**Background**

Body shops spray primer and filler by hand, often for hours. They need a gravity-feed paint spray gun: compressed air atomises paint that runs down from a cup on top. We plan 20,000 a year at a factory cost of 45 euros or less.

We make hand-held air tools and sprayers. We have turning, milling, grinding, assembly and leak testing in house. Suppliers provide castings, pressings, extrusions, forgings, mouldings, sintered parts, springs, heat treatment and plating.

**Goals**

- Pass at least 300 L/min of free air with 2 bar at the inlet.
- Adjust the spray from round to a fan 300 mm wide, 200 mm from the panel.
- Give thick filler an opening of at least 1.8 mm.
- Hold at least 500 mL of paint.
- Start the air before the paint and stop it after, so that the gun does not spit.
- Need no more than 30 N at the fingers for a full pull.
- Take each control from shut to open within five turns.
- Let the painter tell guns apart by colour.

**Constraints**

- Hose connection: G1/4 male, ISO 228. Cup port in the gun: G3/8 female, so that other cups fit.
- The hose may carry 12 bar with the trigger released; nothing may leak or yield.
- A hard squeeze of 100 N on the trigger must do no damage.
- Mass with empty cup: 620 g at most.
- Length along the spray direction, without the cup: 185 mm at most, to work inside door frames.
- Use at 0 to 40 °C, with paint solvents and daily washing.
- Spray mist can ignite: metal parts that touch paint must be earthed through an antistatic hose.
- Wearing seals must be renewable with hand tools.

The designer's answer:

### What hand and hose put on the gun

Two loads govern. The first is 12 bar on everything upstream of the air valve. The second is the 100 N squeeze. Two fingers pull about 60 mm below the trigger's pivot, while at full pull the valve is pushed 26.4 mm below it. The squeeze therefore becomes 100 × 60 / 26.4 = 227 N on the valve.

The flow is modest. 300 L/min of free air is 100 L/min at 3 bar absolute. Through a 5 mm hole (19.6 mm²) it runs at 85 m/s, which is 0.13 bar of velocity head. No main air drilling needs to be larger than that, and none should be smaller before the air divides.

### One axis for air and paint

| Choice | Taken | Weighed against it | Why that loses |
|---|---|---|---|
| Air valve | hollow spindle round the needle | separate valve below, with its own push pin | a second gland, and the air lead would depend on two contact points of the trigger |
| Body | aluminium forging | milled from block | 155 × 124 × 40 mm of stock is 2.1 kg per gun |
| | | die casting | drillings can open gas pores, which leak at 12 bar |
| Paint port | short stainless insert under the cup | stainless liner all the way down | more steel and machining against 45 euros |
| Cup | moulded acetal, 1.2 mm wall, about 64 g | aluminium, 1 mm wall, about 100 g | heavier, and its thread is an extra operation |

The coaxial valve takes 50 mm of length. I win some back by running the needle spring inside the spindle's tail, the valve housing and the fluid knob. From horns to knob the gun is 35.5 + 131 = 166.5 mm.

### Air first, paint last

The spindle's collar closes forward on a PTFE seat, and supply air presses it shut. At 12 bar the annulus between the 10 mm seat line and the 8 mm spindle adds 34 N to the spring's 18 N.

The needle carries a collar 1.2 mm behind a step in the spindle. The first 1.2 mm of pull opens air alone; the next 3.2 mm draws the needle. On release the order reverses.

With the needle fully back, about 4.5 mm² is open round its tip. That exceeds the 3.1 mm² of the 2 mm nozzle bore, so the bore sets the flow.

### A trigger that pushes straight

A round ridge across the trigger bears on the spindle's flat nose. Its contact moves from 1.1 mm above the needle axis to 1.1 mm below it over the pull, so side load stays small. A slot lets the needle through.

Both springs have a rate of about 1.6 N/mm (G·d⁴/8D³n, G = 70 GPa). At full pull they give 25 + 22 = 47 N, or 47 × 26.4 / 60 = 21 N at the fingers. With seal friction I estimate 25 N.

In a hard squeeze the needle's tail stops on the floor of the fluid knob. About 200 N then passes through the needle's collar. I crimp the collar into a groove, whose 1.76 mm² shoulder sees 114 MPa. A friction fit would have to hold all of that by grip.

### Splitting the air

Air climbs the grip, passes the inlet throttle and the main valve, and rises through a 5 mm cross drilling into the fan valve's room. There it divides. Atomising air goes straight to the head; fan air first passes the fan valve's cone.

The outlets are a ring gap of 5.5 mm², four horn jets of 7.6 mm² and two face jets of 1.0 mm², together 14.1 mm². At 3 bar absolute they could pass about 400 L/min (12 L/min per mm² and bar, coefficient 0.8) before upstream losses.

Polyethylene seals with narrow beads separate the two streams at the head. The spray head itself lands metal to metal, so the nozzle's torque does not crush them.

Fan and inlet stems move 3 mm on a 0.75 mm pitch: four turns. The fluid knob moves 3.2 mm on a 1 mm pitch: 3.2 turns.

### Solvent, wear and sparks

Rubber swells in solvent, so it seals only air. On the needle a spring of about 17 N wedges a PTFE packing between two cones and takes up wear. PTFE also seals the nozzle's tail and the cup joint.

Anodising insulates. The body's threads, seats and spot faces are masked, so that nozzle, trigger and cup connector reach earth through the air inlet. The needle's sure contact is the nozzle, when shut; drawn back, it may lose it. The spring pad is therefore moulded in a conductive acetal, so that the needle spring always links the needle to the bare fluid knob and, through the valve housing, to the body. Cup and lid are of antistatic acetal. The retaining ring, which overspray wets, has no sure path yet: it sits on the spray head's anodised thread and an acetal slip ring. The spray head's thread and its contact faces must be masked too.

### Materials and processes at 20,000 a year

| Pieces | Material | Process and what it asks |
|---|---|---|
| Body | aluminium 6061-T6 | forge, age, machine, anodise; 3° draft, straight drillings |
| Spray head, ring, knobs, port plug | aluminium 6061-T6 | turn; anodise spray head and plug; flutes open to a cutter |
| Spindle | aluminium 6061-T6 | turn, hard anodise; lead-in tapers |
| Air cap | aluminium 6061-T6 | forge with horns, age, turn, drill, nickel plate chemically |
| Valve housing, valve bodies | aluminium 6061-T6 | turn, nickel plate chemically, threads too; broached key in the housing, hexagon stock for the bodies |
| Air inlet | brass C360 | turn from hexagon stock, chrome |
| Nozzle, needle, packing nut, follower, stud, insert, cup connector | stainless 303 | turn; grind the needle |
| Needle collar | stainless 304 | turn, crimp |
| Trigger | 16MnCr5, 1.5 mm | blank, form, pierce, case-harden, chrome |
| Springs, cap clip | stainless 301 wire | coil or bend |
| Packing, spindle seals, valve seat, tail seal | PTFE | turn; simple cones |
| Cup, lid, slip ring, pad, throttle head, colour ring | acetal, a conductive grade for the pad | mould; the cup is moulded round its connector |
| Head and nozzle seals; vent plug | HDPE; LDPE | mould; small beads only |

The packing's M10 thread is cut from behind through the air valve's 10.2 mm front opening, which keeps the two in line.

Bought: head pin, trigger screw, O-rings, retaining clips, PTFE cup washer and paint filter.

### Order of assembly

1. Press insert and port plug into the body; fit the air inlet and its colour ring.
2. Build the two stem valves on the bench and screw them in, open.
3. Bring the loaded packing nut in through the trigger gap.
4. From behind, fit front seal, seat, spindle, spring and housing.
5. Fit head seal, spray head and nozzle.
6. Insert the needle, its spring and the fluid knob.
7. Hang the trigger; screw on the ring with its cap.
8. Leak-test, then add cup seal, cup, filter and lid.

### Check against the brief

| Target | Verdict |
|---|---|
| G1/4 hose, G3/8 cup port | met: threads of 13.157 and 16.662 mm, pitch 1.337 mm |
| 12 bar, trigger released | to be tested for leaks; grip wall stress is about 4 MPa |
| 300 L/min at 2 bar | to be tested; narrowest drilling before the split is 5 mm |
| Round to 300 mm fan | to be tested |
| Opening 1.8 mm | met: 2.0 mm |
| Cup 500 mL | met: about 515 mL, to 20 mm under the rim |
| Air before and after paint | met: 1.2 mm lead |
| Pull 30 N | to be tested; estimate 25 N |
| Squeeze 100 N | to be tested; collar crimp at 114 MPa |
| Five turns | met: 4, 4 and 3.2 |
| Told apart by colour | met: coloured ring at the inlet |
| 620 g | not shown: about 598 g by the sum below, which starts from a rough 680 g; all pieces must be added up from the model, and the first guns must be weighed |
| 185 mm | met: 166.5 mm |
| 0 to 40 °C, solvents | to be tested |
| Earth path | not met yet: the retaining ring has no sure path until the spray head's thread and contact faces are masked; then to be tested on assembled guns, with the needle drawn back too |
| Seals renewable | not shown: spanners, a screwdriver and 2 and 6 mm keys open the gun, but drawing out the pressed-in valve seat and spindle seals by hand has to be tried |
| 45 euros | not costed, and every piece must be priced before release; the short insert, forged body and moulded cup serve it |

Weak spots, still open:

- The weight rests on aluminium valve parts. With air cap, valve bodies and valve housing in brass, 13.0 cm³ together, and a cup 14 mm taller, the gun would weigh about 680 g, 60 g too much. Aluminium takes off 13.0 × (8.5 − 2.7) = 75 g and the shorter cup 14 × 0.48 = 7 g, which leaves 598 g. The nickel is plated chemically, so that it covers the threads too and the bare aluminium stems and fluid knob do not seize there. The first guns must be weighed and these threads tested for wear; the softer air cap will bear less rough cleaning.
- Below the short insert, paint runs over anodised aluminium, which resists harsh cleaners less well than steel. If a soak in the painters' cleaners attacks it, the insert must reach further down.
- Renewing the packing means taking out trigger, needle, housing and spindle as well.
- The spindle's play in its PTFE seals is small. If they grip it when warm, the 18 N spring may not shut the air, so 40 °C is the test that matters. Should the spindle stick there, the seals' 8.25 mm bore must grow.
- The housing's 1.5 mm flange is the only stop for its thread. I specify 8 Nm and estimate that it bears 13 Nm in aluminium, which tightening samples to failure must confirm.

design.py (build123d, millimetres) builds the pieces and their assembly, and ends with product, the parts list, where each made piece names the folder of its shop programs. Its other words: bodies: what moves as one, the first standing still; joins: how the copies of a body hold; joints: a tree, each at 0 in the pose drawn; after: joints that move first; holds_by: the pair that keeps a setting, or hand, or load; flexible: thin and springy; stops: copies that meet at the end of a range; followers: pushed along until they touch; springs: their two ends; order: each copy with the way it comes from, and how far; show: about six seconds of the product at work; stands: false if it is held, hung or bolted down; comes_out: pulls right out; yearly: how many are made in a year; spec: the ratings, loads, sizes and flows of such a product; lead: screwed in along its way. Part 1 of 2:

FILE: design.py
"""Gravity-feed air spray gun. The needle lies along x, and x = 0 is the front face of the body."""
import math
from functools import cache

from build123d import *


def tan(degrees):
    return math.tan(math.radians(degrees))


def point(d, angle=118):
    """Height of a drill's cone over the diameter d."""
    return d / 2 / tan(angle / 2)


# Standard faces and threads: (diameter, pitch)
AIR_THREAD = (13.157, 1.337)  # G1/4 male, ISO 228, for the hose
CUP_THREAD = (16.662, 1.337)  # G3/8, ISO 228, between cup and gun
RING_THREAD, NOZZLE_THREAD, PACKING_THREAD = (38, 1), (12, 1), (10, 0.75)
HOUSING_THREAD, VALVE_THREAD, INLET_THREAD = (15, 1), (12, 1), (12, 1)
KNOB_THREAD, STEM_THREAD, SCREW_THREAD = (11, 1), (6, 0.75), (3, 0.5)
RELIEF, EDGE, PRESS, PLAY, GATE_ROOM = 1.6, 0.4, 0.03, 0.1, 0.5
SEAL_GRIP, LEAD_IN, BEAD, CRUSH = 0.1, (0.4, 1.2), (0.9, 0.3), 0.15  # plastic seals: press fit, its taper, root and crest of a bead, its squeeze
AXIS_Z = 129  # the needle above the floor

# Body: side outline (x, z, corner radius), and lofted rows (x, half width, bottom, top, widest line, fullness)
HALF_WIDTH, EDGE_R, DRAFT, STOCK = 9.6, 8.5, 3, 1.2
FRAME = [(-24, 32, 0), (-76.2, 29.5, 0), (-75.5, 9.8, 0), (-101.5, 9.8, 0), (-101.5, -15, 0), (-95.5, -26, 14), (-107.5, -61, 70),
         (-111.3, -101, 0), (-73.8, -101, 0), (-73, -88, 60), (-67, -61, 12), (-76.5, -52, 6), (-62, -9.5, 3), (-44, -9.5, 0), (-44, 4, 0), (-24, 4, 0)]
HEAD = [(4, 20, -20, 20, 0, 2), (0, 20, -20, 20, 0, 2), (-5, 19.8, -19.7, 20.1, 0, 2), (-10, 18.7, -18.2, 20.8, 0.5, 2), (-15, 16.5, -14.8, 23, 2.5, 2),
        (-20, 13.8, -11.2, 26, 6, 2.1), (-25, 11.9, -8.6, 28, 9, 2.3), (-30, 10.7, -6.8, 29, 11, 2.5), (-35, 9.8, -5.5, 29, 12, 2.5), (-40, 8.7, -4, 28, 12, 2.5)]
SPUR = [(-94, 8, -34, -8, -16, 2.2), (-99, 8.8, -25.5, -9.4, -15, 2.3), (-104, 8.7, -21, -10.4, -14, 2.4), (-109, 8.3, -18.4, -11.2, -13.5, 2.4), (-114, 7.6, -16.9, -11.3, -13.3, 2.4),
        (-118.5, 6.6, -16, -11.3, -13.1, 2.3), (-121.7, 4.8, -15, -11.4, -13, 2.2), (-123.2, 2.8, -14.2, -11.8, -13, 2), (-123.8, 0.7, -13.4, -12.6, -13, 2)]  # a low crown lets the drills' chuck by
REST = [(-80, 7.6, -76, -44, -60, 2.1), (-75, 8.2, -72, -50.5, -60.5, 2.2), (-70, 8.2, -67.5, -54.5, -60.5, 2.3), (-64.5, 8, -65, -56.8, -61, 2.4), (-59, 7.6, -65, -58.4, -61.7, 2.4),
        (-54, 6.6, -65.6, -60, -62.8, 2.3), (-50.3, 5, -65.9, -61.3, -63.6, 2.2), (-48.5, 2.9, -65.3, -62.5, -63.9, 2), (-47.8, 0.7, -64.4, -63.6, -64, 2)]
CUP_BOSS = [(8, 11, -9, 17, 0, 2), (14, 11.8, -11, 18, 0, 2), (19, 11.5, -11, 13.8, 0, 2), (24, 11.2, -11, 11.8, 0, 2), (30, 11, -11, 11.1, 0, 2),
            (38, 10.9, -10.9, 10.9, 0, 2), (46, 10.8, -10.8, 10.8, 0, 2), (54, 10.8, -10.8, 10.8, 0, 2)]
VALVE_FACE_X, HEAD_BACK_X, ROOF_Z, GAP_R = -50, -29, 8, 3.5
GROOVE_PITCH, GROOVE_R, GROOVE_ARC, GROOVE_DEPTH, GROOVE_RUNOUT = 4.3, 2.2, 9.1, 0.5, 10  # the run-out is in degrees
GROOVES = [(-45.5, 13, -1), (-75, 5, 1)]  # first z, count, back or front edge of the grip
PANEL, PANEL_DEPTH = [(-93.5, -38, 1.5), (-79, -38, 1.5), (-83, -53, 20), (-85, -95.5, 1.5), (-99, -95.5, 1.5), (-96.5, -55, 0)], 0.8
FOOT_BOSS_D, FOOT_BOSS_H, FOOT_ARCH = 18.6, 14, [(-101, -104, 0), (-83.5, -104, 0), (-92.2, -96, 4)]
PIVOT_X, PIVOT_Z, PIVOT_D, PAD_D, PAD_Y = -41.7, 25.3, 4.5, 9, 11.6

# Axes in the body, each with z out of its mouth
CUP_LEAN, CUP_X, CUP_RISE = 30, -11.5, 49
FAN_X, FAN_Z, FAN_TILT = -74.7, 20.7, 4
THROTTLE_X, THROTTLE_Z = -82.5, -103
INLET_X, INLET_Z, INLET_LEAN = -103, -104.5, 15
REAR_X, RISER_X, RISER_Z = -100, -60.5, 30
FRONT = Location(Plane.YZ)
REAR = Pos(REAR_X, 0, 0) * Rot(0, -90, 0)
CUP = Pos(CUP_X, 0, 0) * Rot(0, -CUP_LEAN, 0) * Pos(0, 0, CUP_RISE)
FAN = Pos(FAN_X, 0, FAN_Z) * Rot(0, FAN_TILT - 90, 0)
THROTTLE = Pos(THROTTLE_X, 0, THROTTLE_Z) * Rot(0, 180, 0)
INLET = Pos(INLET_X, 0, INLET_Z) * Rot(0, 180 + INLET_LEAN, 0)
PIVOT = Pos(PIVOT_X, 0, PIVOT_Z)
STUD_WAY, STUD_BACK = (PIVOT * Rot(turn, 0, 0) * Pos(0, 0, PAD_Y) for turn in (90, -90))
PACKING_WAY = Pos(HEAD_BACK_X, 0, 0) * Rot(0, -90, 0)
RISER = Pos(RISER_X, 0, RISER_Z)

# Bores of the body: (diameter, depth, drill point)
RECESS_D, RECESS, KEY_R, KEY_ANGLE, KEY_BLEND = 37.5, 1, 16.5, 225, 8
NOZZLE_DRILL, NOZZLE_TAP = (11, 11.3, 180), 9.8
PAINT_ROOM, NEEDLE_DRILL = (6, 16, 118), (3.5, 20, 118)
PACKING_DRILL, PACKING_TAP = (9.3, 8, 118), 6.8
SEAT_X, SEAT_D, SEAT_L, FRONT_SEAL, FRONT_SEAL_X, AIR_ROOM_X = -73, 13, 6, (11.5, 7), -51.5, -57.5  # seal: outside, length
MAIN_DRILLS = [(17, 0, 180), (14, SEAT_X - REAR_X, 180), (11.8, AIR_ROOM_X - REAR_X, 118), (10.2, VALVE_FACE_X - REAR_X + 1, 118)]
HOUSING_TAP, HOUSING_GLAND, GLAND_EDGE = 12.6, (15.2, 1.8, 180), 0.2
MAIN_SEATS = [(SEAT_D, SEAT_X + SEAT_L - REAR_X, 180), (FRONT_SEAL[0], FRONT_SEAL_X - REAR_X, 180)]
FAN_SPOT, FAN_DRILL, FAN_SEAT, VALVE_TAP = (14.5, 0, 180), (11, 28.5, 118), (4.3, 39.5, 118), 10
THROTTLE_DRILL, THROTTLE_SEAT = (11, 59, 118), (10, 97.5, 180)
INLET_DRILL, INLET_TAP = (11, 62, 180), 16.5  # it breaks into the inlet valve just under the seat
CROTCH_D, CROTCH_OFFSET, CROTCH_DEPTH, CROTCH_W = 10, 2.8, 35, 6  # a side cut takes off the feather edge where the two meet
PORT_DRILL, PORT_TAP, LINER_SEAT = (15, 14.6, 180), 12.5, (9, 21, 118)
PAINT_DRILL, PAINT_OFFSET = (5.2, 47.5, 118), -1.6  # set back, so that the floor under the nozzle's tail stays whole
STUD_HOLE = (PIVOT_D, 2 * PAD_Y + 1, 118)
RISER_DRILL, PLUG_SEAT, PLUG_L = (5, 27, 118), (6, 3.4, 180), 3.3
ATOM_PORT, ATOM_AIM, ATOM_DRILL = (10, 7.5), (-50, 3.5, 15.6), (5.2, 48, 118)
HORN_PORT, HORN_AIM, HORN_DRILL = (-13.5, 6.5), (-38, -1.6, 18), (4.4, 40.5, 118)
PIN_PORT, PIN_D, PIN_L, PIN_GRIP, PIN_DRILL = (0, -15), 2.5, 8, 0.02, (2.7, 5, 118)
ATOM_WAY, HORN_WAY = (Location(Plane(origin=(-RECESS, *port), z_dir=Vector(-RECESS, *port) - Vector(aim)))
                      for port, aim in ((ATOM_PORT, ATOM_AIM), (HORN_PORT, HORN_AIM)))

# Front end, along x from the body's face
GASKET_T = 0.8
SPRAY_RIM_D, SPRAY_RIM_X, SPRAY_END_X = 40.5, 1.1, 10.7
GALLERY_D, GALLERY_X, ATOM_HOLE_D, ATOM_HOLE_X, HORN_HOLE_D, PIN_SEAT = 21, 4.7, 7, 7.7, 4, 4
GLAND_D, GLAND_X, GLAND, GLAND_GRIP = 24, 8.7, 1.2, 0.25
SPRAY_HOLES = [(ATOM_PORT, (ATOM_HOLE_D, ATOM_HOLE_X, 180)), (HORN_PORT, (HORN_HOLE_D, SPRAY_END_X, 118)), (PIN_PORT, (PIN_D - PIN_GRIP, PIN_SEAT + 1, 118))]
TAIL_X, TAIL_D, TAIL_ROOT_X, TAIL_SEAL_D, TAIL_LAND_D = -11, 8, -7.8, 10.6, 9.2
NECK_D, FLANGE_X, CONE_X, FLANGE_END_X, CONE_D = 15.3, GLAND_X + GLAND, 12.5, 15, 21
FLANGE_HOLES, FLANGE_HOLE_D, FLANGE_HOLE_R = 12, 2, 8.8
NOZZLE_HEX, NOZZLE_HEX_X, TIP_D, TIP_ROOT_X, TIP_X = 10, 20, 3, 25, 26.7
ORIFICE_D, ORIFICE_X, NEEDLE_SEAT_D, PAINT_DRILLS = 2, 25.5, 2.9, [(6, 31, 118), (4.5, 34, 118)]
CAP_BACK_X, CAP_FLANGE_X, CAP_SHOULDER_X, CAP_FLANGE_D = 13, 16, 18.5, 36.5
CAP_D, CAP_EDGE_X, CAP_FACE_D, CAP_FACE_X, CAP_HOLE_D = 32, 23, 17, 26.5, 4
CAP_ROOM_X, CAP_ROOM_D, CAP_BACK_D = 23.5, 15.5, 31
HORN_X, HORN_R, HORN_ROOT_R, HORN_TIP_R, HORN_W, HORN_DRAFT = 35.5, 15.3, 8, 10.5, 5.5, 6
FEED_R, FEED_DRILL = 13.2, (2.5, 19.5, 118)
JETS, JET_ANGLE, FACE_JET_R, FACE_JET_D = [(1.6, 30.5), (1.5, 27.6)], 33, 3.8, 0.8  # jets: diameter, x in the feed hole
RING_X, RING_END_X, RING_D, RING_NOSE_D, RING_BORE = 1.9, 22.5, 41.5, 39.5, 37
BAND_X, BAND_END_X, BAND_D, BAND_END_D, RING_FLUTES = 6.5, 16.5, 44, 42.8, (16, 5, 21.2)  # flutes: count, cutter, root radius
RING_TAP_X, SLIP_T, CLIP_WIRE, CLIP_GROOVE_D, CLIP_SIDES, CLIP_R = 11.5, 1, 1, 38.2, 8, 3
CLIP_X = CAP_FLANGE_X - 0.8

# Needle and air valve
NEEDLE_D, NEEDLE_TAPER, LEAD, STROKE = 3, 12, 1.2, 3.2
NEEDLE_TIP_D = ORIFICE_D - 2 * (TIP_X - ORIFICE_X) * tan(NEEDLE_TAPER)  # the shut needle ends flush with the nozzle
COLLAR_D, COLLAR_L, COLLAR_BORE, CRIMP_D, CRIMP_L, STEP_X = 5.5, 6, 3.03, 2.6, 2, -78
COLLAR_X = STEP_X - LEAD - COLLAR_L
NEEDLE_WAY, PACKING_D, PACKING_BORE, PACKING_RIM, PACKING_WEDGE, PACKING_TIP_D, FOLLOWER_L, FOLLOWER_GAP = 3.3, 6, 2.97, 0.8, 30, 3.6, 2.4, 0.6
PACKING_X = HEAD_BACK_X + PACKING_DRILL[1] + point(PACKING_DRILL[0] - PACKING_D)  # where its rim meets the cone of the bore
FOLLOWER_X = PACKING_X - PACKING_RIM - FOLLOWER_GAP - FOLLOWER_L
NUT_X, NUT_HEX, NUT_HEX_L, NUT_THREAD_L, NUT_NOSE_D, NUT_POCKET_D, NUT_FLOOR = -31.6, 8, 2.5, 5.1, 8.8, 6.2, 1.2
NUT_L = HEAD_BACK_X + PACKING_DRILL[1] + point(PACKING_DRILL[0] - NUT_NOSE_D) - NUT_X  # its nose is tightened on the cone of the bore
SPINDLE_D, SPINDLE_END_X, SPINDLE_BORE, SPINDLE_POCKET, SPINDLE_TAPER = 8, -95.5, 4, 5.7, (0.6, 1)
WAIST_D, WAIST_X, POPPET_D, POPPET_BACK_X, PILOT_D, PILOT_L, SEAT_BORE, SEAT_BEVEL = 6, -60, 12, -75.2, 9.8, 2, 9.5, 0.5
HOUSING_L, HOUSING_FLANGE, HOUSING_TAIL, HOUSING_BORE, HOUSING_KEY = 10, (16.8, 1.5), 19.5, 8.3, 6
HOUSING_NOSE, SPRING_RECESS_D, REAR_SEAL, HOUSING_O_RING = (13.8, 1.5), 12.3, (10, 7), (13.5, 1)
PAD_L, TAIL_EDGE = 4.5, 0.2
LIP_D, LIP_T, LIP_L, SEAL_BORE = 7.75, 0.5, 2, 8.25  # pressed in and warm, a seal's heel still runs free on the anodised spindle

# Fluid knob
KNOB_X, KNOB_L, KNOB_D, KNOB_NECK_D, KNOB_NECK_L, KNOB_FLUTES = -108.5, 22.5, 16, 14, 5, (8, 8, 7.4)
KNOB_TAP, KNOB_DRILLS = 15.8, [(10, 17.5, 180), (SPINDLE_POCKET, 20, 180)]
PAD_X = KNOB_X - KNOB_DRILLS[1][1]
NEEDLE_END_X = PAD_X + STROKE

# Springs: wire, outside diameter, active coils, free length, fitted length
NEEDLE_SPRING = (0.8, 5.2, 26, 49, COLLAR_X - PAD_X - PAD_L)
VALVE_SPRING = (1, 12, 4, 25.5, POPPET_BACK_X - REAR_X - HOUSING_L)
PACKING_SPRING = (0.8, 5.8, 3, 8.4, FOLLOWER_X - NUT_X - NUT_FLOOR)

# Fan and inlet valves and the air inlet, outward from their faces on the body
HEX, VALVE_IN, VALVE_NECK, VALVE_OUT = 14, 8, 4.5, 10.5
STEM_D, STEM_KNOB_Z, STEM_END_Z, STEM_KNOB_D, STEM_FLUTES = 7, 16, 26, 15, (8, 8, 7)
VALVE_BORE_L, STEM_TRAVEL, STEM_NOSE_D, STEM_CONE, STEM_TIP_D = 10, 3, 5, 30, 1
O_RING, O_GROOVE, O_RING_Z, E_CLIP = (4.5, 1.5), (4.6, 2), 7.3, (4, 9, 0.7)
STEM_SHOULDER_Z = VALVE_OUT - VALVE_BORE_L + STEM_TRAVEL + 0.5
STEM_GROOVES = [(O_GROOVE[0], O_RING_Z + O_GROOVE[1] / 2, O_RING_Z - O_GROOVE[1] / 2), (STEM_NOSE_D, STEM_SHOULDER_Z, STEM_SHOULDER_Z - 1.3),
                (E_CLIP[0], -VALVE_IN, -VALVE_IN - E_CLIP[2] - 0.05)]  # diameter, from, to
PLUG_HEAD_D, PLUG_HEAD_L, PLUG_HEAD_TIP_D, PLUG_HEAD_CONE, PLUG_PIN_D, HEAD_CLIP = 10.7, 4, 7, 45, 3.2, (2.3, 6, 0.6)
FAN_SHUT_Z = STEM_TRAVEL - FAN_DRILL[1] - point(FAN_DRILL[0] - FAN_SEAT[0])
FAN_TIP_Z = FAN_SHUT_Z - (FAN_SEAT[0] - STEM_TIP_D) / 2 / tan(STEM_CONE)
THROTTLE_SHUT_Z = STEM_TRAVEL - THROTTLE_DRILL[1] - point(THROTTLE_DRILL[0] - THROTTLE_SEAT[0])
PLUG_HEAD_Z = THROTTLE_SHUT_Z - (THROTTLE_SEAT[0] - PLUG_HEAD_TIP_D) / 2 / tan(PLUG_HEAD_CONE)
HEAD_GROOVE = (HEAD_CLIP[0], PLUG_HEAD_Z, PLUG_HEAD_Z - HEAD_CLIP[2] - 0.05)
THROTTLE_TIP_Z = PLUG_HEAD_Z - 2
INLET_HEX_L, INLET_OUT, INLET_MOUTH_D = 10.5, 22.5, 10
INLET_IN, INLET_BORE, INLET_THROAT = 14, (8, 19.5, 118), 6
TAG_Z, TAG_W, TAG_BORE, TAG_D, TAG_GAP = 4, 3.8, 12, 15, 9

# Trigger, about its pivot: front line and trimmed outline (x, z, radius), and half widths (y, z, radius)
SHEET, CROWN_R, EAR_R, EAR_Y, BLADE_Y = 1.5, 5.5, 5.5, PAD_Y + 0.2, 8.5
WEB, RIDGE_Z, RIDGE_R, RIDGE_SLOPE = 8.2, -24.2, 6.5, 15  # a round ridge across the web bears on the spindle's flat nose
TRIGGER_FRONT = [(WEB + 33 * tan(RIDGE_SLOPE), RIDGE_Z + 33, 0), (WEB, RIDGE_Z, RIDGE_R), (WEB + 6 * tan(RIDGE_SLOPE), RIDGE_Z - 6, 10), (6.7, -41, 16), (8, -78, 11), (33.5, -93, 0)]
TRIGGER_TRIM = [(-EAR_R, EAR_R + 0.2, EAR_R - 0.1), (EAR_R - 0.2, EAR_R + 0.2, EAR_R - 0.3), (7, -20.8, 2), (16, -20.8, 0), (24, -79, 0), (24, -86.8, 0),
                (9, -86.8, 10), (0.5, -80, 10), (-1.8, -44, 60), (-3.5, -28, 60)]
TOE_X, TOE_Z, TOE_R = 20.5, -75, BLADE_Y + 0.5
TRIGGER_SIDE = [(EAR_Y + SHEET, TRIGGER_FRONT[0][1], 0), (EAR_Y + SHEET, -31, 14), (BLADE_Y, -43, 14), (BLADE_Y, -93, 0)]
SPARE_HOLE, SLOT_W, SLOT_Z = (0.8, -7.5, 4.2), 4, -PIVOT_Z - 1.5
STUD_HEAD, STUD_SLOT, STUD_L, SCREW_L, STUD_DRILL, STUD_TAP = (7, 2), (1, 0.9), 2 * (EAR_Y + SHEET) + 0.5, 6, (2.5, 9.5, 118), 7
SPINDLE_X = PIVOT_X + WEB + RIDGE_R / math.cos(math.radians(RIDGE_SLOPE)) - RIDGE_R - SHEET
FREE_SWING = 1.4  # degrees from the spindle forward to the packing nut, so that the trigger never holds the air valve open
PULL = 9.9  # degrees, for LEAD + STROKE at the needle

# Cup, from the face of its boss
CUP_WASHER, LINER_FLANGE, LINER_L = (6.4, 12, 1.6), (14.6, 4.4, 1.4), 5.8  # washer: bore, outside, thickness; flange: diameter, height, recess
CUP_SEAT_Z = LINER_FLANGE[1] - PORT_DRILL[1]  # the connector squeezes the washer until it lands on the insert
CONNECTOR_HEX, CONNECTOR_Z, NECK_Z = 19, 0.5, 6.5
SPIGOT_D, SPIGOT_L, SPIGOT_GROOVE, CONNECTOR_BORE, FILTER_D, FILTER_SEAT, FILTER_L = 16, 9, (15, 2, 4), 9, 12, 10, 28
CONNECTOR_DRILLS = [(FILTER_D, FILTER_SEAT, 180), (11, 22.5, 118)]
FILTER_BEAD, FILTER_SLITS = 0.25, (0.8, 7)  # the slit skirt springs into the connector with about 7 N
WALL, RIM_R, RIM_Z, STEP_Z, RIM_DRAFT = 1.2, 52.4, 136, 114, 0.7
CUP_LINE = [(10.4, -5, 0), (12, 17, 16), (43.5, 38, 42), (47.3, STEP_Z - 0.8, 0.6), (RIM_R - (RIM_Z - STEP_Z) * tan(RIM_DRAFT), STEP_Z, 2.2),
            (RIM_R + 5 * tan(RIM_DRAFT), RIM_Z + 5, 0)]  # radius, z from the neck, blend
LID_R, LID_SKIRT, LID_WALL, LID_CROWN = 55, 15, 1.3, 4
LID_LEAD, LID_STARTS, THREAD_ARC, THREAD_H, THREAD_ROOT, THREAD_CREST = 12, 3, 150, 0.95, 2.2, 1.1
LID_CONE, LID_CONE_L, LID_DRAW, LID_GRIP = 15, 3, 1, 0.04  # hand-tight, this cone spreads the cup's mouth by LID_GRIP, with LID_DRAW of travel to spare
THREAD_START, THREAD_Z, THREAD_DROP = 30, RIM_Z - 8.5, 1.5  # each ridge of the lid lies under one of the cup along its whole arc
WELL_D, WELL_L, VENT_D, VENT_R, VENT_CAP_D, VENT_L, VENT_GRIP, VENT_TAB = 14, 9, 1.5, 3.5, 19, 6, 0.15, (23, 9)  # tab: reach, width


def outline(corners, plane=Plane.XZ):
    """A closed outline through (x, y, corner radius)."""
    with BuildSketch(plane) as sketch:
        Polygon(*[c[:2] for c in corners], align=None)
        for x, y, radius in corners:
            if radius:
                fillet(vertices().sort_by_distance((x, y, 0))[0], radius)
    return sketch.sketch

def profile(*corners):
    """Half the section of a round piece, through (diameter, z) or (diameter, z, chamfer)."""
    with BuildSketch(Plane.XZ) as sketch:
        Polygon(*[(c[0] / 2, c[1]) for c in corners], align=None)
        for d, z, size in (c for c in corners if len(c) == 3):
            chamfer(vertices().sort_by_distance((d / 2, z, 0))[0], size)
    return sketch.sketch


def bore(*holes, clear=2):
    """The room of a stepped hole down from z = 0; each step is (diameter, depth, drill point)."""
    with BuildPart() as room:
        for d, depth, angle in holes:
            revolve(profile((0, clear), (d, clear), (d, -depth), (0, -depth - point(d, angle))), Axis.Z)
    return room.part


def drill(place, *holes):
    add(place * bore(*holes), mode=Mode.SUBTRACT)


def tapped(thread, depth):
    return thread[0], depth, 180

def root(thread):
    """Diameter of the relief behind a male thread."""
    return round(thread[0] - 1.4 * thread[1], 1)


def corners_of(across):
    return across / math.cos(math.radians(30))


def cut_flats(across, z0, z1):
    with BuildSketch(Plane.XY.offset(z0)) as chips:
        Circle(across)
        RegularPolygon(across / 2, 6, major_radius=False, mode=Mode.SUBTRACT)
    extrude(chips.sketch, z1 - z0, mode=Mode.SUBTRACT)


def cut_groove(d, z0, z1, outside):
    revolve(profile((d, z0), (outside, z0), (outside, z1), (d, z1)), Axis.Z, mode=Mode.SUBTRACT)


def bead(d, crest_z):
    """A narrow ring that stands on a gasket and is crushed to seal."""
    foot, crest = BEAD
    with BuildPart() as ring:
        revolve(profile((d - foot, GASKET_T), (d + foot, GASKET_T), (d + crest, crest_z), (d - crest, crest_z)), Axis.Z)
    return ring.part


def keyed_disc(inset=0):
    """The head seal's recess: a flat beside the pin lets the seal in one way round only"""
    with BuildSketch() as disc:
        Circle(RECESS_D / 2 - inset)
        with PolarLocations(KEY_R - inset + RECESS_D / 2, 1, KEY_ANGLE):
            Rectangle(RECESS_D, RECESS_D, mode=Mode.SUBTRACT)
        fillet(disc.edges().filter_by(GeomType.LINE)[0].vertices(), KEY_BLEND - inset)
    return disc.sketch


def flute_places(count, cutter, root_r):
    return PolarLocations(root_r + cutter / 2, count, 180 / count)


def cut_flutes(flutes, z0, z1):
    with flute_places(*flutes), Locations((0, 0, (z0 + z1) / 2)):
        Cylinder(flutes[1] / 2, z1 - z0, mode=Mode.SUBTRACT)


def lofted(rows):
    """A smooth solid along x through egg-shaped sections."""
    def section(x, half, bottom, top, widest, fullness):
        turns = [(math.sin(math.radians(a)), math.cos(math.radians(a))) for a in range(0, 360, 15)]
        points = [(x, half * math.copysign(abs(s) ** (2 / fullness), s), widest + ((bottom if c > 0 else top) - widest) * abs(c) ** (2 / fullness)) for s, c in turns]
        return Wire([Edge.make_spline(points, periodic=True, parameters=list(range(25)))])
    return Solid.make_loft([section(*row) for row in rows])


def drafted_cut(corners, reach=25):
    """What the dies' steel keeps free: an outline that opens by the draft to both sides of the parting."""
    with BuildPart() as cut:
        extrude(outline(corners), reach, both=True, taper=-DRAFT)
    return cut.part


def make_frame():
    with BuildPart() as frame:
        extrude(outline(FRAME), HALF_WIDTH, both=True, taper=DRAFT)
        rims = faces().sort_by(Axis.Y)[0].edges() + faces().sort_by(Axis.Y)[-1].edges()
        square = rims.filter_by(lambda e: e.length > 10 and (abs(e.tangent_at(0.5).Z) > 0.999 and e.center().Z > -10 or e.center().Z < -100 or -40 < e.center().X and e.center().Z < ROOF_Z))
        fillet([e for e in rims if e not in square], EDGE_R)
    return frame.part


def grip_groove(frame, z, side):
    """A round groove that wraps the back or front edge of the grip at this height, and runs out on both flanks."""
    edge, normal = max(frame.find_intersection_points(Axis((0, 0.1, z), (1, 0, 0))), key=lambda hit: side * hit[0].X)
    out = Vector(normal.X, 0, normal.Z).normalized()
    plane = Plane(origin=Vector(edge.X, 0, edge.Z) - out * (GROOVE_ARC + GROOVE_DEPTH), x_dir=out, z_dir=out.cross(Vector(0, 1, 0)))
    arc = Edge.make_circle(GROOVE_ARC + GROOVE_R, plane, GROOVE_RUNOUT - 90, 90 - GROOVE_RUNOUT)
    start, end = arc @ 0 - arc % 0 * HALF_WIDTH * 0.6, arc @ 1 + arc % 1 * HALF_WIDTH * 0.6
    section = Face(Wire.make_circle(GROOVE_R, Plane(origin=start, x_dir=plane.z_dir, z_dir=arc % 0)))
    return Solid.sweep(section, Wire([Edge.make_line(start, arc @ 0), arc, Edge.make_line(arc @ 1, end)]))


@cache
def make_body_forging():
    frame = make_frame()
    with BuildPart() as body:
        add(frame)
        add([grip_groove(frame, first - k * GROOVE_PITCH, side) for first, count, side in GROOVES for k in range(count)], mode=Mode.SUBTRACT)
        panel = extrude(Pos(0, PANEL_DEPTH - HALF_WIDTH, 0) * outline(PANEL), 1, dir=(0, -1, 0), taper=-20, mode=Mode.SUBTRACT)
        mirror(panel, Plane.XZ, mode=Mode.SUBTRACT)
        add(drafted_cut(FOOT_ARCH, 12), mode=Mode.SUBTRACT)
        add([lofted(SPUR), lofted(REST)])
        for place in (INLET, THROTTLE):
            revolve(place * profile((0, -FOOT_BOSS_H), (13, -FOOT_BOSS_H), (FOOT_BOSS_D, -1), (FOOT_BOSS_D, STOCK, 0.8), (0, STOCK + 1)), Axis(place))
        add(lofted(HEAD) - drafted_cut([(STOCK + 1, -30, 0), (9, -30, 0), (9, 30, 0), (STOCK + 1, 30, 0)]))
        boss = Pos(0, 0, -CUP_RISE) * Rot(0, -90, 0) * Rot(180, 0, 0) * lofted(CUP_BOSS)
        add(CUP * (boss - drafted_cut([(-20, STOCK + 0.5, 0), (20, STOCK + 0.5, 0), (20, 9, 0), (-20, 9, 0)])))
        add(drafted_cut([(VALVE_FACE_X, -14, 0), (HEAD_BACK_X, -14, 0), (HEAD_BACK_X, ROOF_Z, GAP_R), (VALVE_FACE_X, ROOF_Z, GAP_R)], 15), mode=Mode.SUBTRACT)
        pads = PIVOT * Rot(90, 0, 0)
        revolve(pads * profile((0, -PAD_Y - STOCK), (PAD_D, -PAD_Y - STOCK, EDGE), (PAD_D + 2, 0), (PAD_D, PAD_Y + STOCK, EDGE), (0, PAD_Y + STOCK)), Axis(pads))
    return body.part


@cache
def make_body():
    with BuildPart() as body:
        add(make_body_forging())
        add([place * bore((d, 0, 180), clear=4) for place, d in ((FRONT, 50), (CUP, 26), (INLET, FOOT_BOSS_D + 1), (THROTTLE, FOOT_BOSS_D + 1),
                                                                 (STUD_WAY, PAD_D + 3), (STUD_BACK, PAD_D + 3))], mode=Mode.SUBTRACT)
        extrude(FRONT * keyed_disc(), RECESS, both=True, mode=Mode.SUBTRACT)
        add([FRONT * bore(NOZZLE_DRILL, tapped(NOZZLE_THREAD, NOZZLE_TAP), PAINT_ROOM, NEEDLE_DRILL),
             REAR * bore(*MAIN_DRILLS, *MAIN_SEATS, HOUSING_GLAND, tapped(HOUSING_THREAD, HOUSING_TAP), (HOUSING_GLAND[0] + 2 * GLAND_EDGE, 0, 60)),
             FAN * bore(FAN_SPOT, FAN_DRILL, FAN_SEAT, tapped(VALVE_THREAD, VALVE_TAP)),
             INLET * bore(INLET_DRILL, tapped(INLET_THREAD, INLET_TAP)),
             CUP * bore(PORT_DRILL, LINER_SEAT, tapped(CUP_THREAD, PORT_TAP)),
             STUD_WAY * bore(STUD_HOLE)], mode=Mode.SUBTRACT)
        add([CUP * Pos(PAINT_OFFSET, 0) * bore(PAINT_DRILL),
             THROTTLE * bore(THROTTLE_DRILL, THROTTLE_SEAT, tapped(VALVE_THREAD, VALVE_TAP)),
             THROTTLE * Pos(CROTCH_OFFSET, 0, -CROTCH_DEPTH) * make_tube(0, CROTCH_D, CROTCH_W),
             PACKING_WAY * bore(PACKING_DRILL, tapped(PACKING_THREAD, PACKING_TAP)),
             RISER * bore(RISER_DRILL, PLUG_SEAT),
             ATOM_WAY * bore(ATOM_DRILL), HORN_WAY * bore(HORN_DRILL), FRONT * Pos(PIN_PORT) * bore(PIN_DRILL)], mode=Mode.SUBTRACT)
    return body.part


def make_head_seal():  # the spray head's rim lands on the body, and only the beads round the two air ports are squeezed
    with BuildPart() as seal:
        with BuildSketch():
            add(keyed_disc(GATE_ROOM))
            for place, d in (((0, 0), NOZZLE_THREAD[0]), (ATOM_PORT, ATOM_DRILL[0] + PLAY), (HORN_PORT, HORN_DRILL[0]), (PIN_PORT, PIN_D)):
                with Locations(place):
                    Circle(d / 2 + PLAY, mode=Mode.SUBTRACT)
        extrude(amount=GASKET_T)
        for port, d in ((ATOM_PORT, ATOM_HOLE_D), (HORN_PORT, HORN_DRILL[0] + PLAY)):
            add(Pos(port) * bead(d + BEAD[0] + 2 * PLAY, RECESS + CRUSH))
    return seal.part


def make_nozzle_seal():  # keeps atomising air out of the horns
    with BuildPart() as seal:
        add(make_tube(GALLERY_D, GLAND_D + GLAND_GRIP, GASKET_T))
        add(bead((GALLERY_D + GLAND_D) / 2, GLAND + CRUSH))
    return seal.part


def make_tail_seal():  # on the nozzle's tail; its lip is squeezed on the floor of the bore and keeps paint from the thread and air from the paint
    hole, length = TAIL_D - SEAL_GRIP, TAIL_ROOT_X + NOZZLE_DRILL[1] + CRUSH
    with BuildPart() as seal:
        revolve(profile((hole, 0), (TAIL_SEAL_D, 0), (TAIL_SEAL_D, length - LEAD_IN[1]), (TAIL_LAND_D, length), (hole, length)), Axis.Z)
    return seal.part


def make_spray_head():
    thread, hole = RING_THREAD[0], NOZZLE_THREAD[0] + PLAY
    with BuildPart() as head:
        revolve(profile((hole, 0), (SPRAY_RIM_D, 0), (SPRAY_RIM_D, SPRAY_RIM_X), (root(RING_THREAD), SPRAY_RIM_X), (root(RING_THREAD), SPRAY_RIM_X + RELIEF),
                        (thread, SPRAY_RIM_X + RELIEF), (thread, SPRAY_END_X, 0.6), (GLAND_D, SPRAY_END_X, 0.3), (GLAND_D, GLAND_X), (GALLERY_D, GLAND_X),
                        (GALLERY_D, GALLERY_X), (hole, GALLERY_X)), Axis.Z)
        for port, size in SPRAY_HOLES:
            drill(Pos(port) * Rot(180, 0, 0), size)
    return head.part


def make_nozzle():
    thread, flange, boss = NOZZLE_THREAD[0], GLAND_D - PLAY, corners_of(NOZZLE_HEX)
    with BuildPart() as nozzle:
        revolve(profile((ORIFICE_D, TAIL_X), (TAIL_D, TAIL_X, 0.3), (TAIL_D, TAIL_ROOT_X), (thread, TAIL_ROOT_X, 0.7), (thread, GALLERY_X), (NECK_D, GALLERY_X), (NECK_D, FLANGE_X),
                        (flange, FLANGE_X, 0.2), (flange, CONE_X), (CONE_D, FLANGE_END_X), (boss, FLANGE_END_X), (boss, NOZZLE_HEX_X - 1), (TIP_D, TIP_ROOT_X), (TIP_D, TIP_X), (ORIFICE_D, TIP_X)), Axis.Z)
        drill(Pos(0, 0, TAIL_X) * Rot(180, 0, 0), *PAINT_DRILLS, seat_cone())
        cut_flats(NOZZLE_HEX, FLANGE_END_X, TIP_X)
        with Locations((0, 0, FLANGE_X)), flange_holes():
            Hole(FLANGE_HOLE_D / 2, FLANGE_END_X - FLANGE_X)
    return nozzle.part


def seat_cone():
    """The nozzle's seat, as a hole from its tail: it has the needle's taper and ends in the orifice"""
    return NEEDLE_SEAT_D, ORIFICE_X - TAIL_X - point(NEEDLE_SEAT_D - ORIFICE_D, 2 * NEEDLE_TAPER), 2 * NEEDLE_TAPER


def flange_holes():
    return PolarLocations(FLANGE_HOLE_R, FLANGE_HOLES, 180 / FLANGE_HOLES)


def make_horns():
    """The ridge across the cap's face, with a horn at each end."""
    with BuildPart() as horns:
        revolve(profile((0, CAP_SHOULDER_X), (CAP_D, CAP_SHOULDER_X), (CAP_D, CAP_EDGE_X), (2 * HORN_R, HORN_X, 0.8), (0, HORN_X)), Axis.Z)
        flank = HORN_W / 2 + (HORN_X - CAP_SHOULDER_X) * tan(HORN_DRAFT)
        extrude(outline([(-flank, CAP_SHOULDER_X, 0), (flank, CAP_SHOULDER_X, 0), (HORN_W / 2, HORN_X, 1), (-HORN_W / 2, HORN_X, 1)], Plane.YZ), CAP_D, both=True, mode=Mode.INTERSECT)
        extrude(outline([(-HORN_ROOT_R, CAP_FACE_X, 2), (HORN_ROOT_R, CAP_FACE_X, 2), (HORN_TIP_R + 0.3, HORN_X + 1, 0), (-HORN_TIP_R - 0.3, HORN_X + 1, 0)]), CAP_D, both=True, mode=Mode.SUBTRACT)
    return horns.part


def jet_places():
    """Each jet's diameter and its place in a feed hole, z out toward the spray."""
    return [(d, Rot(0, 0, turn) * Pos(FEED_R, 0, x) * Rot(0, JET_ANGLE - 90, 0)) for turn in (0, 180) for d, x in JETS]


def make_air_cap():
    seat = GLAND_D - PLAY - (GLAND_D - PLAY - CONE_D) * (CAP_BACK_X - CONE_X) / (FLANGE_END_X - CONE_X)
    with BuildPart() as cap:
        revolve(profile((0, CAP_BACK_X), (CAP_BACK_D, CAP_BACK_X, 0.2), (CAP_BACK_D, CAP_FLANGE_X), (CAP_FLANGE_D, CAP_FLANGE_X, EDGE), (CAP_FLANGE_D, CAP_SHOULDER_X), (CAP_D, CAP_SHOULDER_X),
                        (CAP_D, CAP_EDGE_X), (CAP_FACE_D, CAP_FACE_X), (0, CAP_FACE_X)), Axis.Z)
        add(make_horns())
        revolve(profile((0, CAP_BACK_X), (seat, CAP_BACK_X), (CONE_D, FLANGE_END_X), (CONE_D, CAP_ROOM_X), (CAP_ROOM_D, TIP_ROOT_X), (CAP_HOLE_D, TIP_ROOT_X), (CAP_HOLE_D, TIP_X), (0, TIP_X)), Axis.Z, mode=Mode.SUBTRACT)
        for side in (-1, 1):
            drill(Pos(side * FEED_R, 0, CAP_BACK_X) * Rot(180, 0, 0), FEED_DRILL)
            drill(Pos(side * FACE_JET_R, 0, CAP_FACE_X), (FACE_JET_D, 2.5, 118))
        for d, place in jet_places():
            add(place * bore((d, 0, 118), clear=8), mode=Mode.SUBTRACT)
    return cap.part


def make_ring():
    thread, lip, groove = RING_THREAD[0], CAP_SHOULDER_X + SLIP_T, CLIP_WIRE + PLAY
    with BuildPart() as ring:
        revolve(profile((thread, RING_X), (RING_D, RING_X, EDGE), (RING_D, BAND_X), (BAND_D, BAND_X, EDGE), (BAND_END_D, BAND_END_X), (RING_NOSE_D + 1, BAND_END_X + 1), (RING_NOSE_D, RING_END_X, 0.8),
                        (CAP_D + 0.3, RING_END_X, 0.3), (CAP_D + 0.3, lip), (RING_BORE, lip), (RING_BORE, CLIP_X + groove / 2), (CLIP_GROOVE_D, CLIP_X + groove / 2),
                        (CLIP_GROOVE_D, CLIP_X - groove / 2), (RING_BORE, CLIP_X - groove / 2), (RING_BORE, RING_TAP_X), (thread, RING_TAP_X)), Axis.Z)
        cut_flutes(RING_FLUTES, RING_X, RING_END_X)
    return ring.part


def make_tube(inside, outside, length):
    with BuildPart() as tube:
        revolve(profile((inside, 0), (outside, 0), (outside, length), (inside, length)), Axis.Z)
    return tube.part


def make_slip_ring():  # lets the ring turn on the cap, and seals the horn air between them
    return make_tube(CAP_D + 0.2, RING_BORE - 2 * GATE_ROOM, SLIP_T)


def clip_corners():
    """An open octagon of wire whose rounded corners lie in the ring's groove."""
    reach = (CLIP_GROOVE_D - CLIP_WIRE) / 2 - CLIP_R + CLIP_R / math.cos(math.pi / CLIP_SIDES)
    corners = [Vector(reach, 0).rotate(Axis.Z, (k + 0.5) * 360 / CLIP_SIDES) for k in range(CLIP_SIDES)]
    return [corners[0] * 0.8 + corners[-1] * 0.2, *corners, corners[-1] * 0.8 + corners[0] * 0.2]


def make_cap_clip():
    with BuildPart() as clip:
        with BuildLine() as path:
            FilletPolyline(*clip_corners(), radius=CLIP_R)
        with BuildSketch(Plane(origin=clip_corners()[0], z_dir=(0, 1, 0))):
            Circle(CLIP_WIRE / 2)
        sweep(path=path.wire())
    return clip.part


def make_needle():
    length, taper, groove = TIP_X - NEEDLE_END_X, point(NEEDLE_D - NEEDLE_TIP_D, 2 * NEEDLE_TAPER), COLLAR_X - NEEDLE_END_X + (COLLAR_L - CRIMP_L) / 2
    with BuildPart() as needle:
        revolve(profile((0, 0), (NEEDLE_D, 0, TAIL_EDGE), (NEEDLE_D, length - taper), (NEEDLE_TIP_D, length), (0, length)), Axis.Z)
        cut_groove(CRIMP_D, groove, groove + CRIMP_L, NEEDLE_D)
    return needle.part

def make_collar_blank():
    with BuildPart() as collar:
        revolve(profile((COLLAR_BORE, 0), (COLLAR_D, 0, 0.2), (COLLAR_D, COLLAR_L, 0.2), (COLLAR_BORE, COLLAR_L)), Axis.Z)
    return collar.part

def make_needle_collar():  # slid on, and crimped into the needle's groove
    start = (COLLAR_L - CRIMP_L) / 2
    with BuildPart() as collar:
        add(make_collar_blank())
        add(Pos(0, 0, start) * make_tube(CRIMP_D, COLLAR_BORE, CRIMP_L))
        cut_groove(math.sqrt(COLLAR_D ** 2 - COLLAR_BORE ** 2 + CRIMP_D ** 2), start, start + CRIMP_L, COLLAR_D)
    return collar.part


def make_spring(wire, outside, coils, free, fitted):
    return make_tube(outside - 2 * wire, outside, fitted)


def make_pad():  # pressed into the knob; the needle's tail slides through it to the floor
    with BuildPart() as pad:
        revolve(profile((NEEDLE_WAY - 0.1, 0), (SPINDLE_POCKET + SEAL_GRIP / 2, 0, EDGE), (SPINDLE_POCKET + 1.5 * SEAL_GRIP, PAD_L), (NEEDLE_WAY, PAD_L, TAIL_EDGE)), Axis.Z)
    return pad.part


def make_fluid_knob():
    with BuildPart() as knob:
        revolve(profile((0, 0), (KNOB_NECK_D - 0.1, 0, EDGE), (KNOB_NECK_D - 0.1, -KNOB_NECK_L), (KNOB_D, -KNOB_NECK_L, 0.6), (KNOB_D, -KNOB_L, 1), (0, -KNOB_L)), Axis.Z)
        drill(Pos(), *KNOB_DRILLS, tapped(KNOB_THREAD, KNOB_TAP))
        cut_flutes(KNOB_FLUTES, -KNOB_L, 0)
    return knob.part


def make_packing():  # the spring wedges it onto the needle between the cones of the follower and of the bore
    face = NEEDLE_DRILL[0]
    nose, back = point(PACKING_D - face), -PACKING_RIM - point(PACKING_D - PACKING_TIP_D, 2 * PACKING_WEDGE)
    with BuildPart() as packing:
        revolve(profile((PACKING_BORE, back), (PACKING_TIP_D, back), (PACKING_D, -PACKING_RIM), (PACKING_D, 0), (face, nose), (PACKING_BORE, nose)), Axis.Z)
    return packing.part


def follower_cone():
    return PACKING_D - 2 * FOLLOWER_GAP * tan(PACKING_WEDGE), 0, 2 * PACKING_WEDGE


def make_follower():
    with BuildPart() as follower:
        add(make_tube(NEEDLE_WAY, PACKING_D, FOLLOWER_L))
        drill(Pos(0, 0, FOLLOWER_L), follower_cone())
    return follower.part


def make_packing_nut():  # an 8 mm spanner reaches it from below
    thread, corners, end = PACKING_THREAD[0], corners_of(NUT_HEX), NUT_HEX_L + NUT_THREAD_L
    with BuildPart() as nut:
        revolve(profile((NEEDLE_WAY, 0), (NUT_HEX - 0.2, 0), (corners, EDGE), (corners, NUT_HEX_L), (thread, NUT_HEX_L + EDGE), (thread, end - 0.6), (NUT_NOSE_D, end), (NUT_NOSE_D, NUT_L),
                        (NUT_POCKET_D + 1, NUT_L + point(NUT_NOSE_D - NUT_POCKET_D - 1)), (NEEDLE_WAY, NUT_L + point(NUT_NOSE_D - NUT_POCKET_D - 1))), Axis.Z)
        add(Pos(0, 0, NUT_FLOOR) * make_tube(0, NUT_POCKET_D, NUT_L), mode=Mode.SUBTRACT)
        cut_flats(NUT_HEX, 0, NUT_HEX_L)
    return nut.part


def make_spindle():
    end, waist, seat, back = (x - SPINDLE_X for x in (SPINDLE_END_X, WAIST_X, SEAT_X, POPPET_BACK_X))
    lip, tip, taper = SEAT_BORE + 2 * SEAT_BEVEL, SPINDLE_D - SPINDLE_TAPER[0], SPINDLE_TAPER[1]
    cone = seat + (lip - SPINDLE_D) / 2
    with BuildPart() as spindle:
        revolve(profile((SPINDLE_BORE, 0), (tip, 0), (SPINDLE_D, -taper), (SPINDLE_D, waist), (WAIST_D, waist), (WAIST_D, cone), (SPINDLE_D, cone), (POPPET_D, seat - (POPPET_D - lip) / 2),
                        (POPPET_D, back), (PILOT_D, back), (PILOT_D, back - PILOT_L), (SPINDLE_D, back - PILOT_L), (SPINDLE_D, end + taper), (tip, end), (SPINDLE_BORE, end)), Axis.Z)
        drill(Pos(0, 0, end) * Rot(180, 0, 0), (SPINDLE_POCKET, STEP_X - SPINDLE_END_X, 180))
    return spindle.part


def make_spindle_seal(seat, length):  # its heel is the spindle's bearing; its thin lip points at the air, which presses it on
    heel, (less, taper) = seat + SEAL_GRIP, LEAD_IN
    with BuildPart() as seal:
        revolve(profile((LIP_D, 0), (LIP_D + 2 * LIP_T, 0), (SEAL_BORE + 2 * LIP_T, LIP_L), (heel, LIP_L), (heel, length - taper), (heel - less, length),
                        (SEAL_BORE, length), (SEAL_BORE, LIP_L), (LIP_D, LIP_T)), Axis.Z)
    return seal.part


def make_valve_seat():
    outside, (less, taper) = SEAT_D + SEAL_GRIP, LEAD_IN
    with BuildPart() as seat:
        revolve(profile((SEAT_BORE, 0, SEAT_BEVEL), (outside - less, 0), (outside, taper), (outside, SEAT_L - taper), (outside - less, SEAT_L), (SEAT_BORE, SEAT_L, SEAT_BEVEL)), Axis.Z)
    return seat.part


def make_housing():  # the O-ring lies in the thread's relief, and a recess in the nose centres the valve spring
    thread, (flange, flange_t), pilot, (nose, recess) = HOUSING_THREAD[0], HOUSING_FLANGE, HOUSING_KEY + PLAY, HOUSING_NOSE
    with BuildPart() as housing:
        revolve(profile((pilot, -HOUSING_L - recess), (nose, -HOUSING_L - recess), (nose, -HOUSING_L), (thread, 0.6 - HOUSING_L), (thread, -RELIEF), (root(HOUSING_THREAD), -RELIEF),
                        (root(HOUSING_THREAD), 0), (flange, 0), (flange, flange_t), (KNOB_THREAD[0], flange_t), (KNOB_THREAD[0], HOUSING_TAIL, 0.7), (pilot, HOUSING_TAIL)), Axis.Z)
        drill(Pos(0, 0, -HOUSING_L) * Rot(180, 0, 0), (SPRING_RECESS_D, 0, 180), (*REAR_SEAL, 180), (HOUSING_BORE, HOUSING_L + flange_t, 180))
        with BuildSketch():
            RegularPolygon(HOUSING_KEY / 2, 6, major_radius=False)
        extrude(amount=HOUSING_TAIL, mode=Mode.SUBTRACT)
    return housing.part


def make_valve_body():
    thread, corners = VALVE_THREAD[0], corners_of(HEX)
    with BuildPart() as valve:
        revolve(profile((STEM_THREAD[0], -VALVE_IN), (thread, -VALVE_IN, 0.7), (thread, -RELIEF), (root(VALVE_THREAD), -RELIEF), (root(VALVE_THREAD), 0), (HEX - 0.2, 0), (HEX - 0.2, VALVE_NECK),
                        (corners, VALVE_NECK + 0.7), (corners, VALVE_OUT - 0.7), (HEX - 0.2, VALVE_OUT), (STEM_D, VALVE_OUT, EDGE),
                        (STEM_D, VALVE_OUT - VALVE_BORE_L), (STEM_THREAD[0], VALVE_OUT - VALVE_BORE_L)), Axis.Z)
        cut_flats(HEX, 0, VALVE_OUT)
    return valve.part


def make_stem(*tip, grooves=()):
    shank = STEM_D - PLAY
    with BuildPart() as stem:
        revolve(profile(*tip, (STEM_NOSE_D, -VALVE_IN), (STEM_THREAD[0], -VALVE_IN + 0.5), (STEM_THREAD[0], STEM_SHOULDER_Z), (shank, STEM_SHOULDER_Z), (shank, STEM_KNOB_Z),
                        (STEM_KNOB_D, STEM_KNOB_Z, 0.8), (STEM_KNOB_D, STEM_END_Z, 1), (0, STEM_END_Z)), Axis.Z)
        for groove in (*STEM_GROOVES, *grooves):
            cut_groove(*groove, STEM_D)
        cut_flutes(STEM_FLUTES, STEM_KNOB_Z, STEM_END_Z)
    return stem.part


def make_fan_stem():
    return make_stem((0, FAN_TIP_Z), (STEM_TIP_D, FAN_TIP_Z), (STEM_NOSE_D, FAN_TIP_Z + (STEM_NOSE_D - STEM_TIP_D) / 2 / tan(STEM_CONE)))


def make_throttle_stem():
    shoulder = PLUG_HEAD_Z + PLUG_HEAD_L
    return make_stem((0, THROTTLE_TIP_Z), (PLUG_PIN_D, THROTTLE_TIP_Z, 0.3), (PLUG_PIN_D, shoulder), (STEM_NOSE_D, shoulder), grooves=[HEAD_GROOVE])


def make_throttle_head():  # held between the stem's shoulder and a clip
    hole, rim = PLUG_PIN_D + PLAY, PLUG_HEAD_D - PLAY
    with BuildPart() as head:
        revolve(profile((hole, 0), (PLUG_HEAD_TIP_D, 0), (rim, (rim - PLUG_HEAD_TIP_D) / 2 / tan(PLUG_HEAD_CONE)), (PLUG_HEAD_D, PLUG_HEAD_L), (hole, PLUG_HEAD_L)), Axis.Z)
    return head.part


def make_air_inlet():
    thread, hose, corners, flats = INLET_THREAD[0], AIR_THREAD[0], corners_of(HEX), HEX - 0.2
    with BuildPart() as inlet:
        revolve(profile((INLET_THROAT, -INLET_IN), (thread, -INLET_IN, 0.7), (thread, -RELIEF), (root(INLET_THREAD), -RELIEF), (root(INLET_THREAD), 0), (flats, 0), (corners, 0.7),
                        (corners, TAG_Z), (TAG_BORE, TAG_Z), (TAG_BORE, TAG_Z + TAG_W + 0.2), (corners, TAG_Z + TAG_W + 0.2), (corners, INLET_HEX_L - 0.7), (flats, INLET_HEX_L),
                        (root(AIR_THREAD), INLET_HEX_L), (root(AIR_THREAD), INLET_HEX_L + 2), (hose, INLET_HEX_L + 2), (hose, INLET_OUT, 0.9), (INLET_MOUTH_D, INLET_OUT),
                        (INLET_THROAT, INLET_OUT - point(INLET_MOUTH_D - INLET_THROAT, 60))), Axis.Z)  # 60 degree cone seat for the hose nipple
        drill(Pos(0, 0, INLET_OUT), INLET_BORE)
        cut_flats(HEX, 0, INLET_HEX_L)
    return inlet.part


def make_colour_ring():
    with BuildPart() as ring:
        revolve(profile((TAG_BORE - 0.25, 0), (TAG_D, 0), (TAG_D - 0.15, TAG_W), (TAG_BORE - 0.1, TAG_W)), Axis.Z)
        with BuildSketch(), Locations((0, TAG_D / 2)):  # the split by which it snaps on
            Rectangle(TAG_GAP, TAG_D)
        extrude(amount=TAG_W, taper=-1, mode=Mode.SUBTRACT)
    return ring.part


def trigger_form(inset):
    """The solid that the trigger's sheet wraps: its outside at inset 0, the punch at SHEET."""
    with BuildPart() as form:
        top, bottom = TRIGGER_FRONT[0][1], TRIGGER_FRONT[-1][1]
        side = outline([(-20, top, 0), *TRIGGER_FRONT, (-20, bottom, 0)])
        front = outline([*TRIGGER_SIDE, *[(-y, z, r) for y, z, r in reversed(TRIGGER_SIDE)]], Plane.YZ)
        extrude(offset(side, -inset, kind=Kind.INTERSECTION, mode=Mode.PRIVATE) if inset else side, 20, both=True)
        extrude(offset(front, -inset, kind=Kind.INTERSECTION, mode=Mode.PRIVATE) if inset else front, 40, both=True, mode=Mode.INTERSECT)
        fillet(edges().filter_by(lambda e: e.center().X > 0 and abs(e.center().Y) > 1 and e.bounding_box().size.Z > 0.01), CROWN_R - inset)
    return form.part


def make_trigger():
    with BuildPart() as trigger:
        add(trigger_form(0))
        add(trigger_form(SHEET), mode=Mode.SUBTRACT)
        extrude(outline(TRIGGER_TRIM), 20, both=True, mode=Mode.INTERSECT)
        with BuildSketch(Plane.XY.offset(TOE_Z)):
            Rectangle(3 * TOE_X, 30)
            with Locations((TOE_X - TOE_R, 0)):
                SlotCenterPoint((-TOE_X, 0), (0, 0), 2 * TOE_R, mode=Mode.SUBTRACT)
        extrude(amount=-20, mode=Mode.SUBTRACT)
        with BuildSketch(Plane.XZ):
            Circle((PIVOT_D + PLAY) / 2)
            with Locations(SPARE_HOLE[:2]):
                Circle(SPARE_HOLE[2] / 2)
        extrude(amount=20, both=True, mode=Mode.SUBTRACT)
        with BuildSketch(Plane.YZ):
            SlotCenterPoint((0, SLOT_Z / 2), (0, SLOT_Z), SLOT_W)
        extrude(amount=20, mode=Mode.SUBTRACT)
    return trigger.part


def make_stud():
    with BuildPart() as stud:
        revolve(profile((0, 0), (PIVOT_D - 0.05, 0, 0.2), (PIVOT_D - 0.05, -STUD_L), (STUD_HEAD[0], -STUD_L), (STUD_HEAD[0], -STUD_L - STUD_HEAD[1], 0.8), (0, -STUD_L - STUD_HEAD[1])), Axis.Z)
        drill(Pos(), STUD_DRILL, tapped(SCREW_THREAD, STUD_TAP))
        with Locations((0, 0, -STUD_L - STUD_HEAD[1])):
            Box(STUD_SLOT[0], 2 * STUD_HEAD[0], 2 * STUD_SLOT[1], mode=Mode.SUBTRACT)
    return stud.part


def make_liner():
    (flange, height, recess), band, hole, seat = LINER_FLANGE, LINER_SEAT[0] + PRESS, CUP_WASHER[0], CUP_WASHER[1] - SEAL_GRIP
    with BuildPart() as liner:
        revolve(profile((hole, -LINER_L), (band - LEAD_IN[0], -LINER_L), (band, LEAD_IN[1] - LINER_L), (band, 0), (flange, 0), (flange, height),
                        (seat, height), (seat, height - recess), (hole, height - recess)), Axis.Z)
    return liner.part
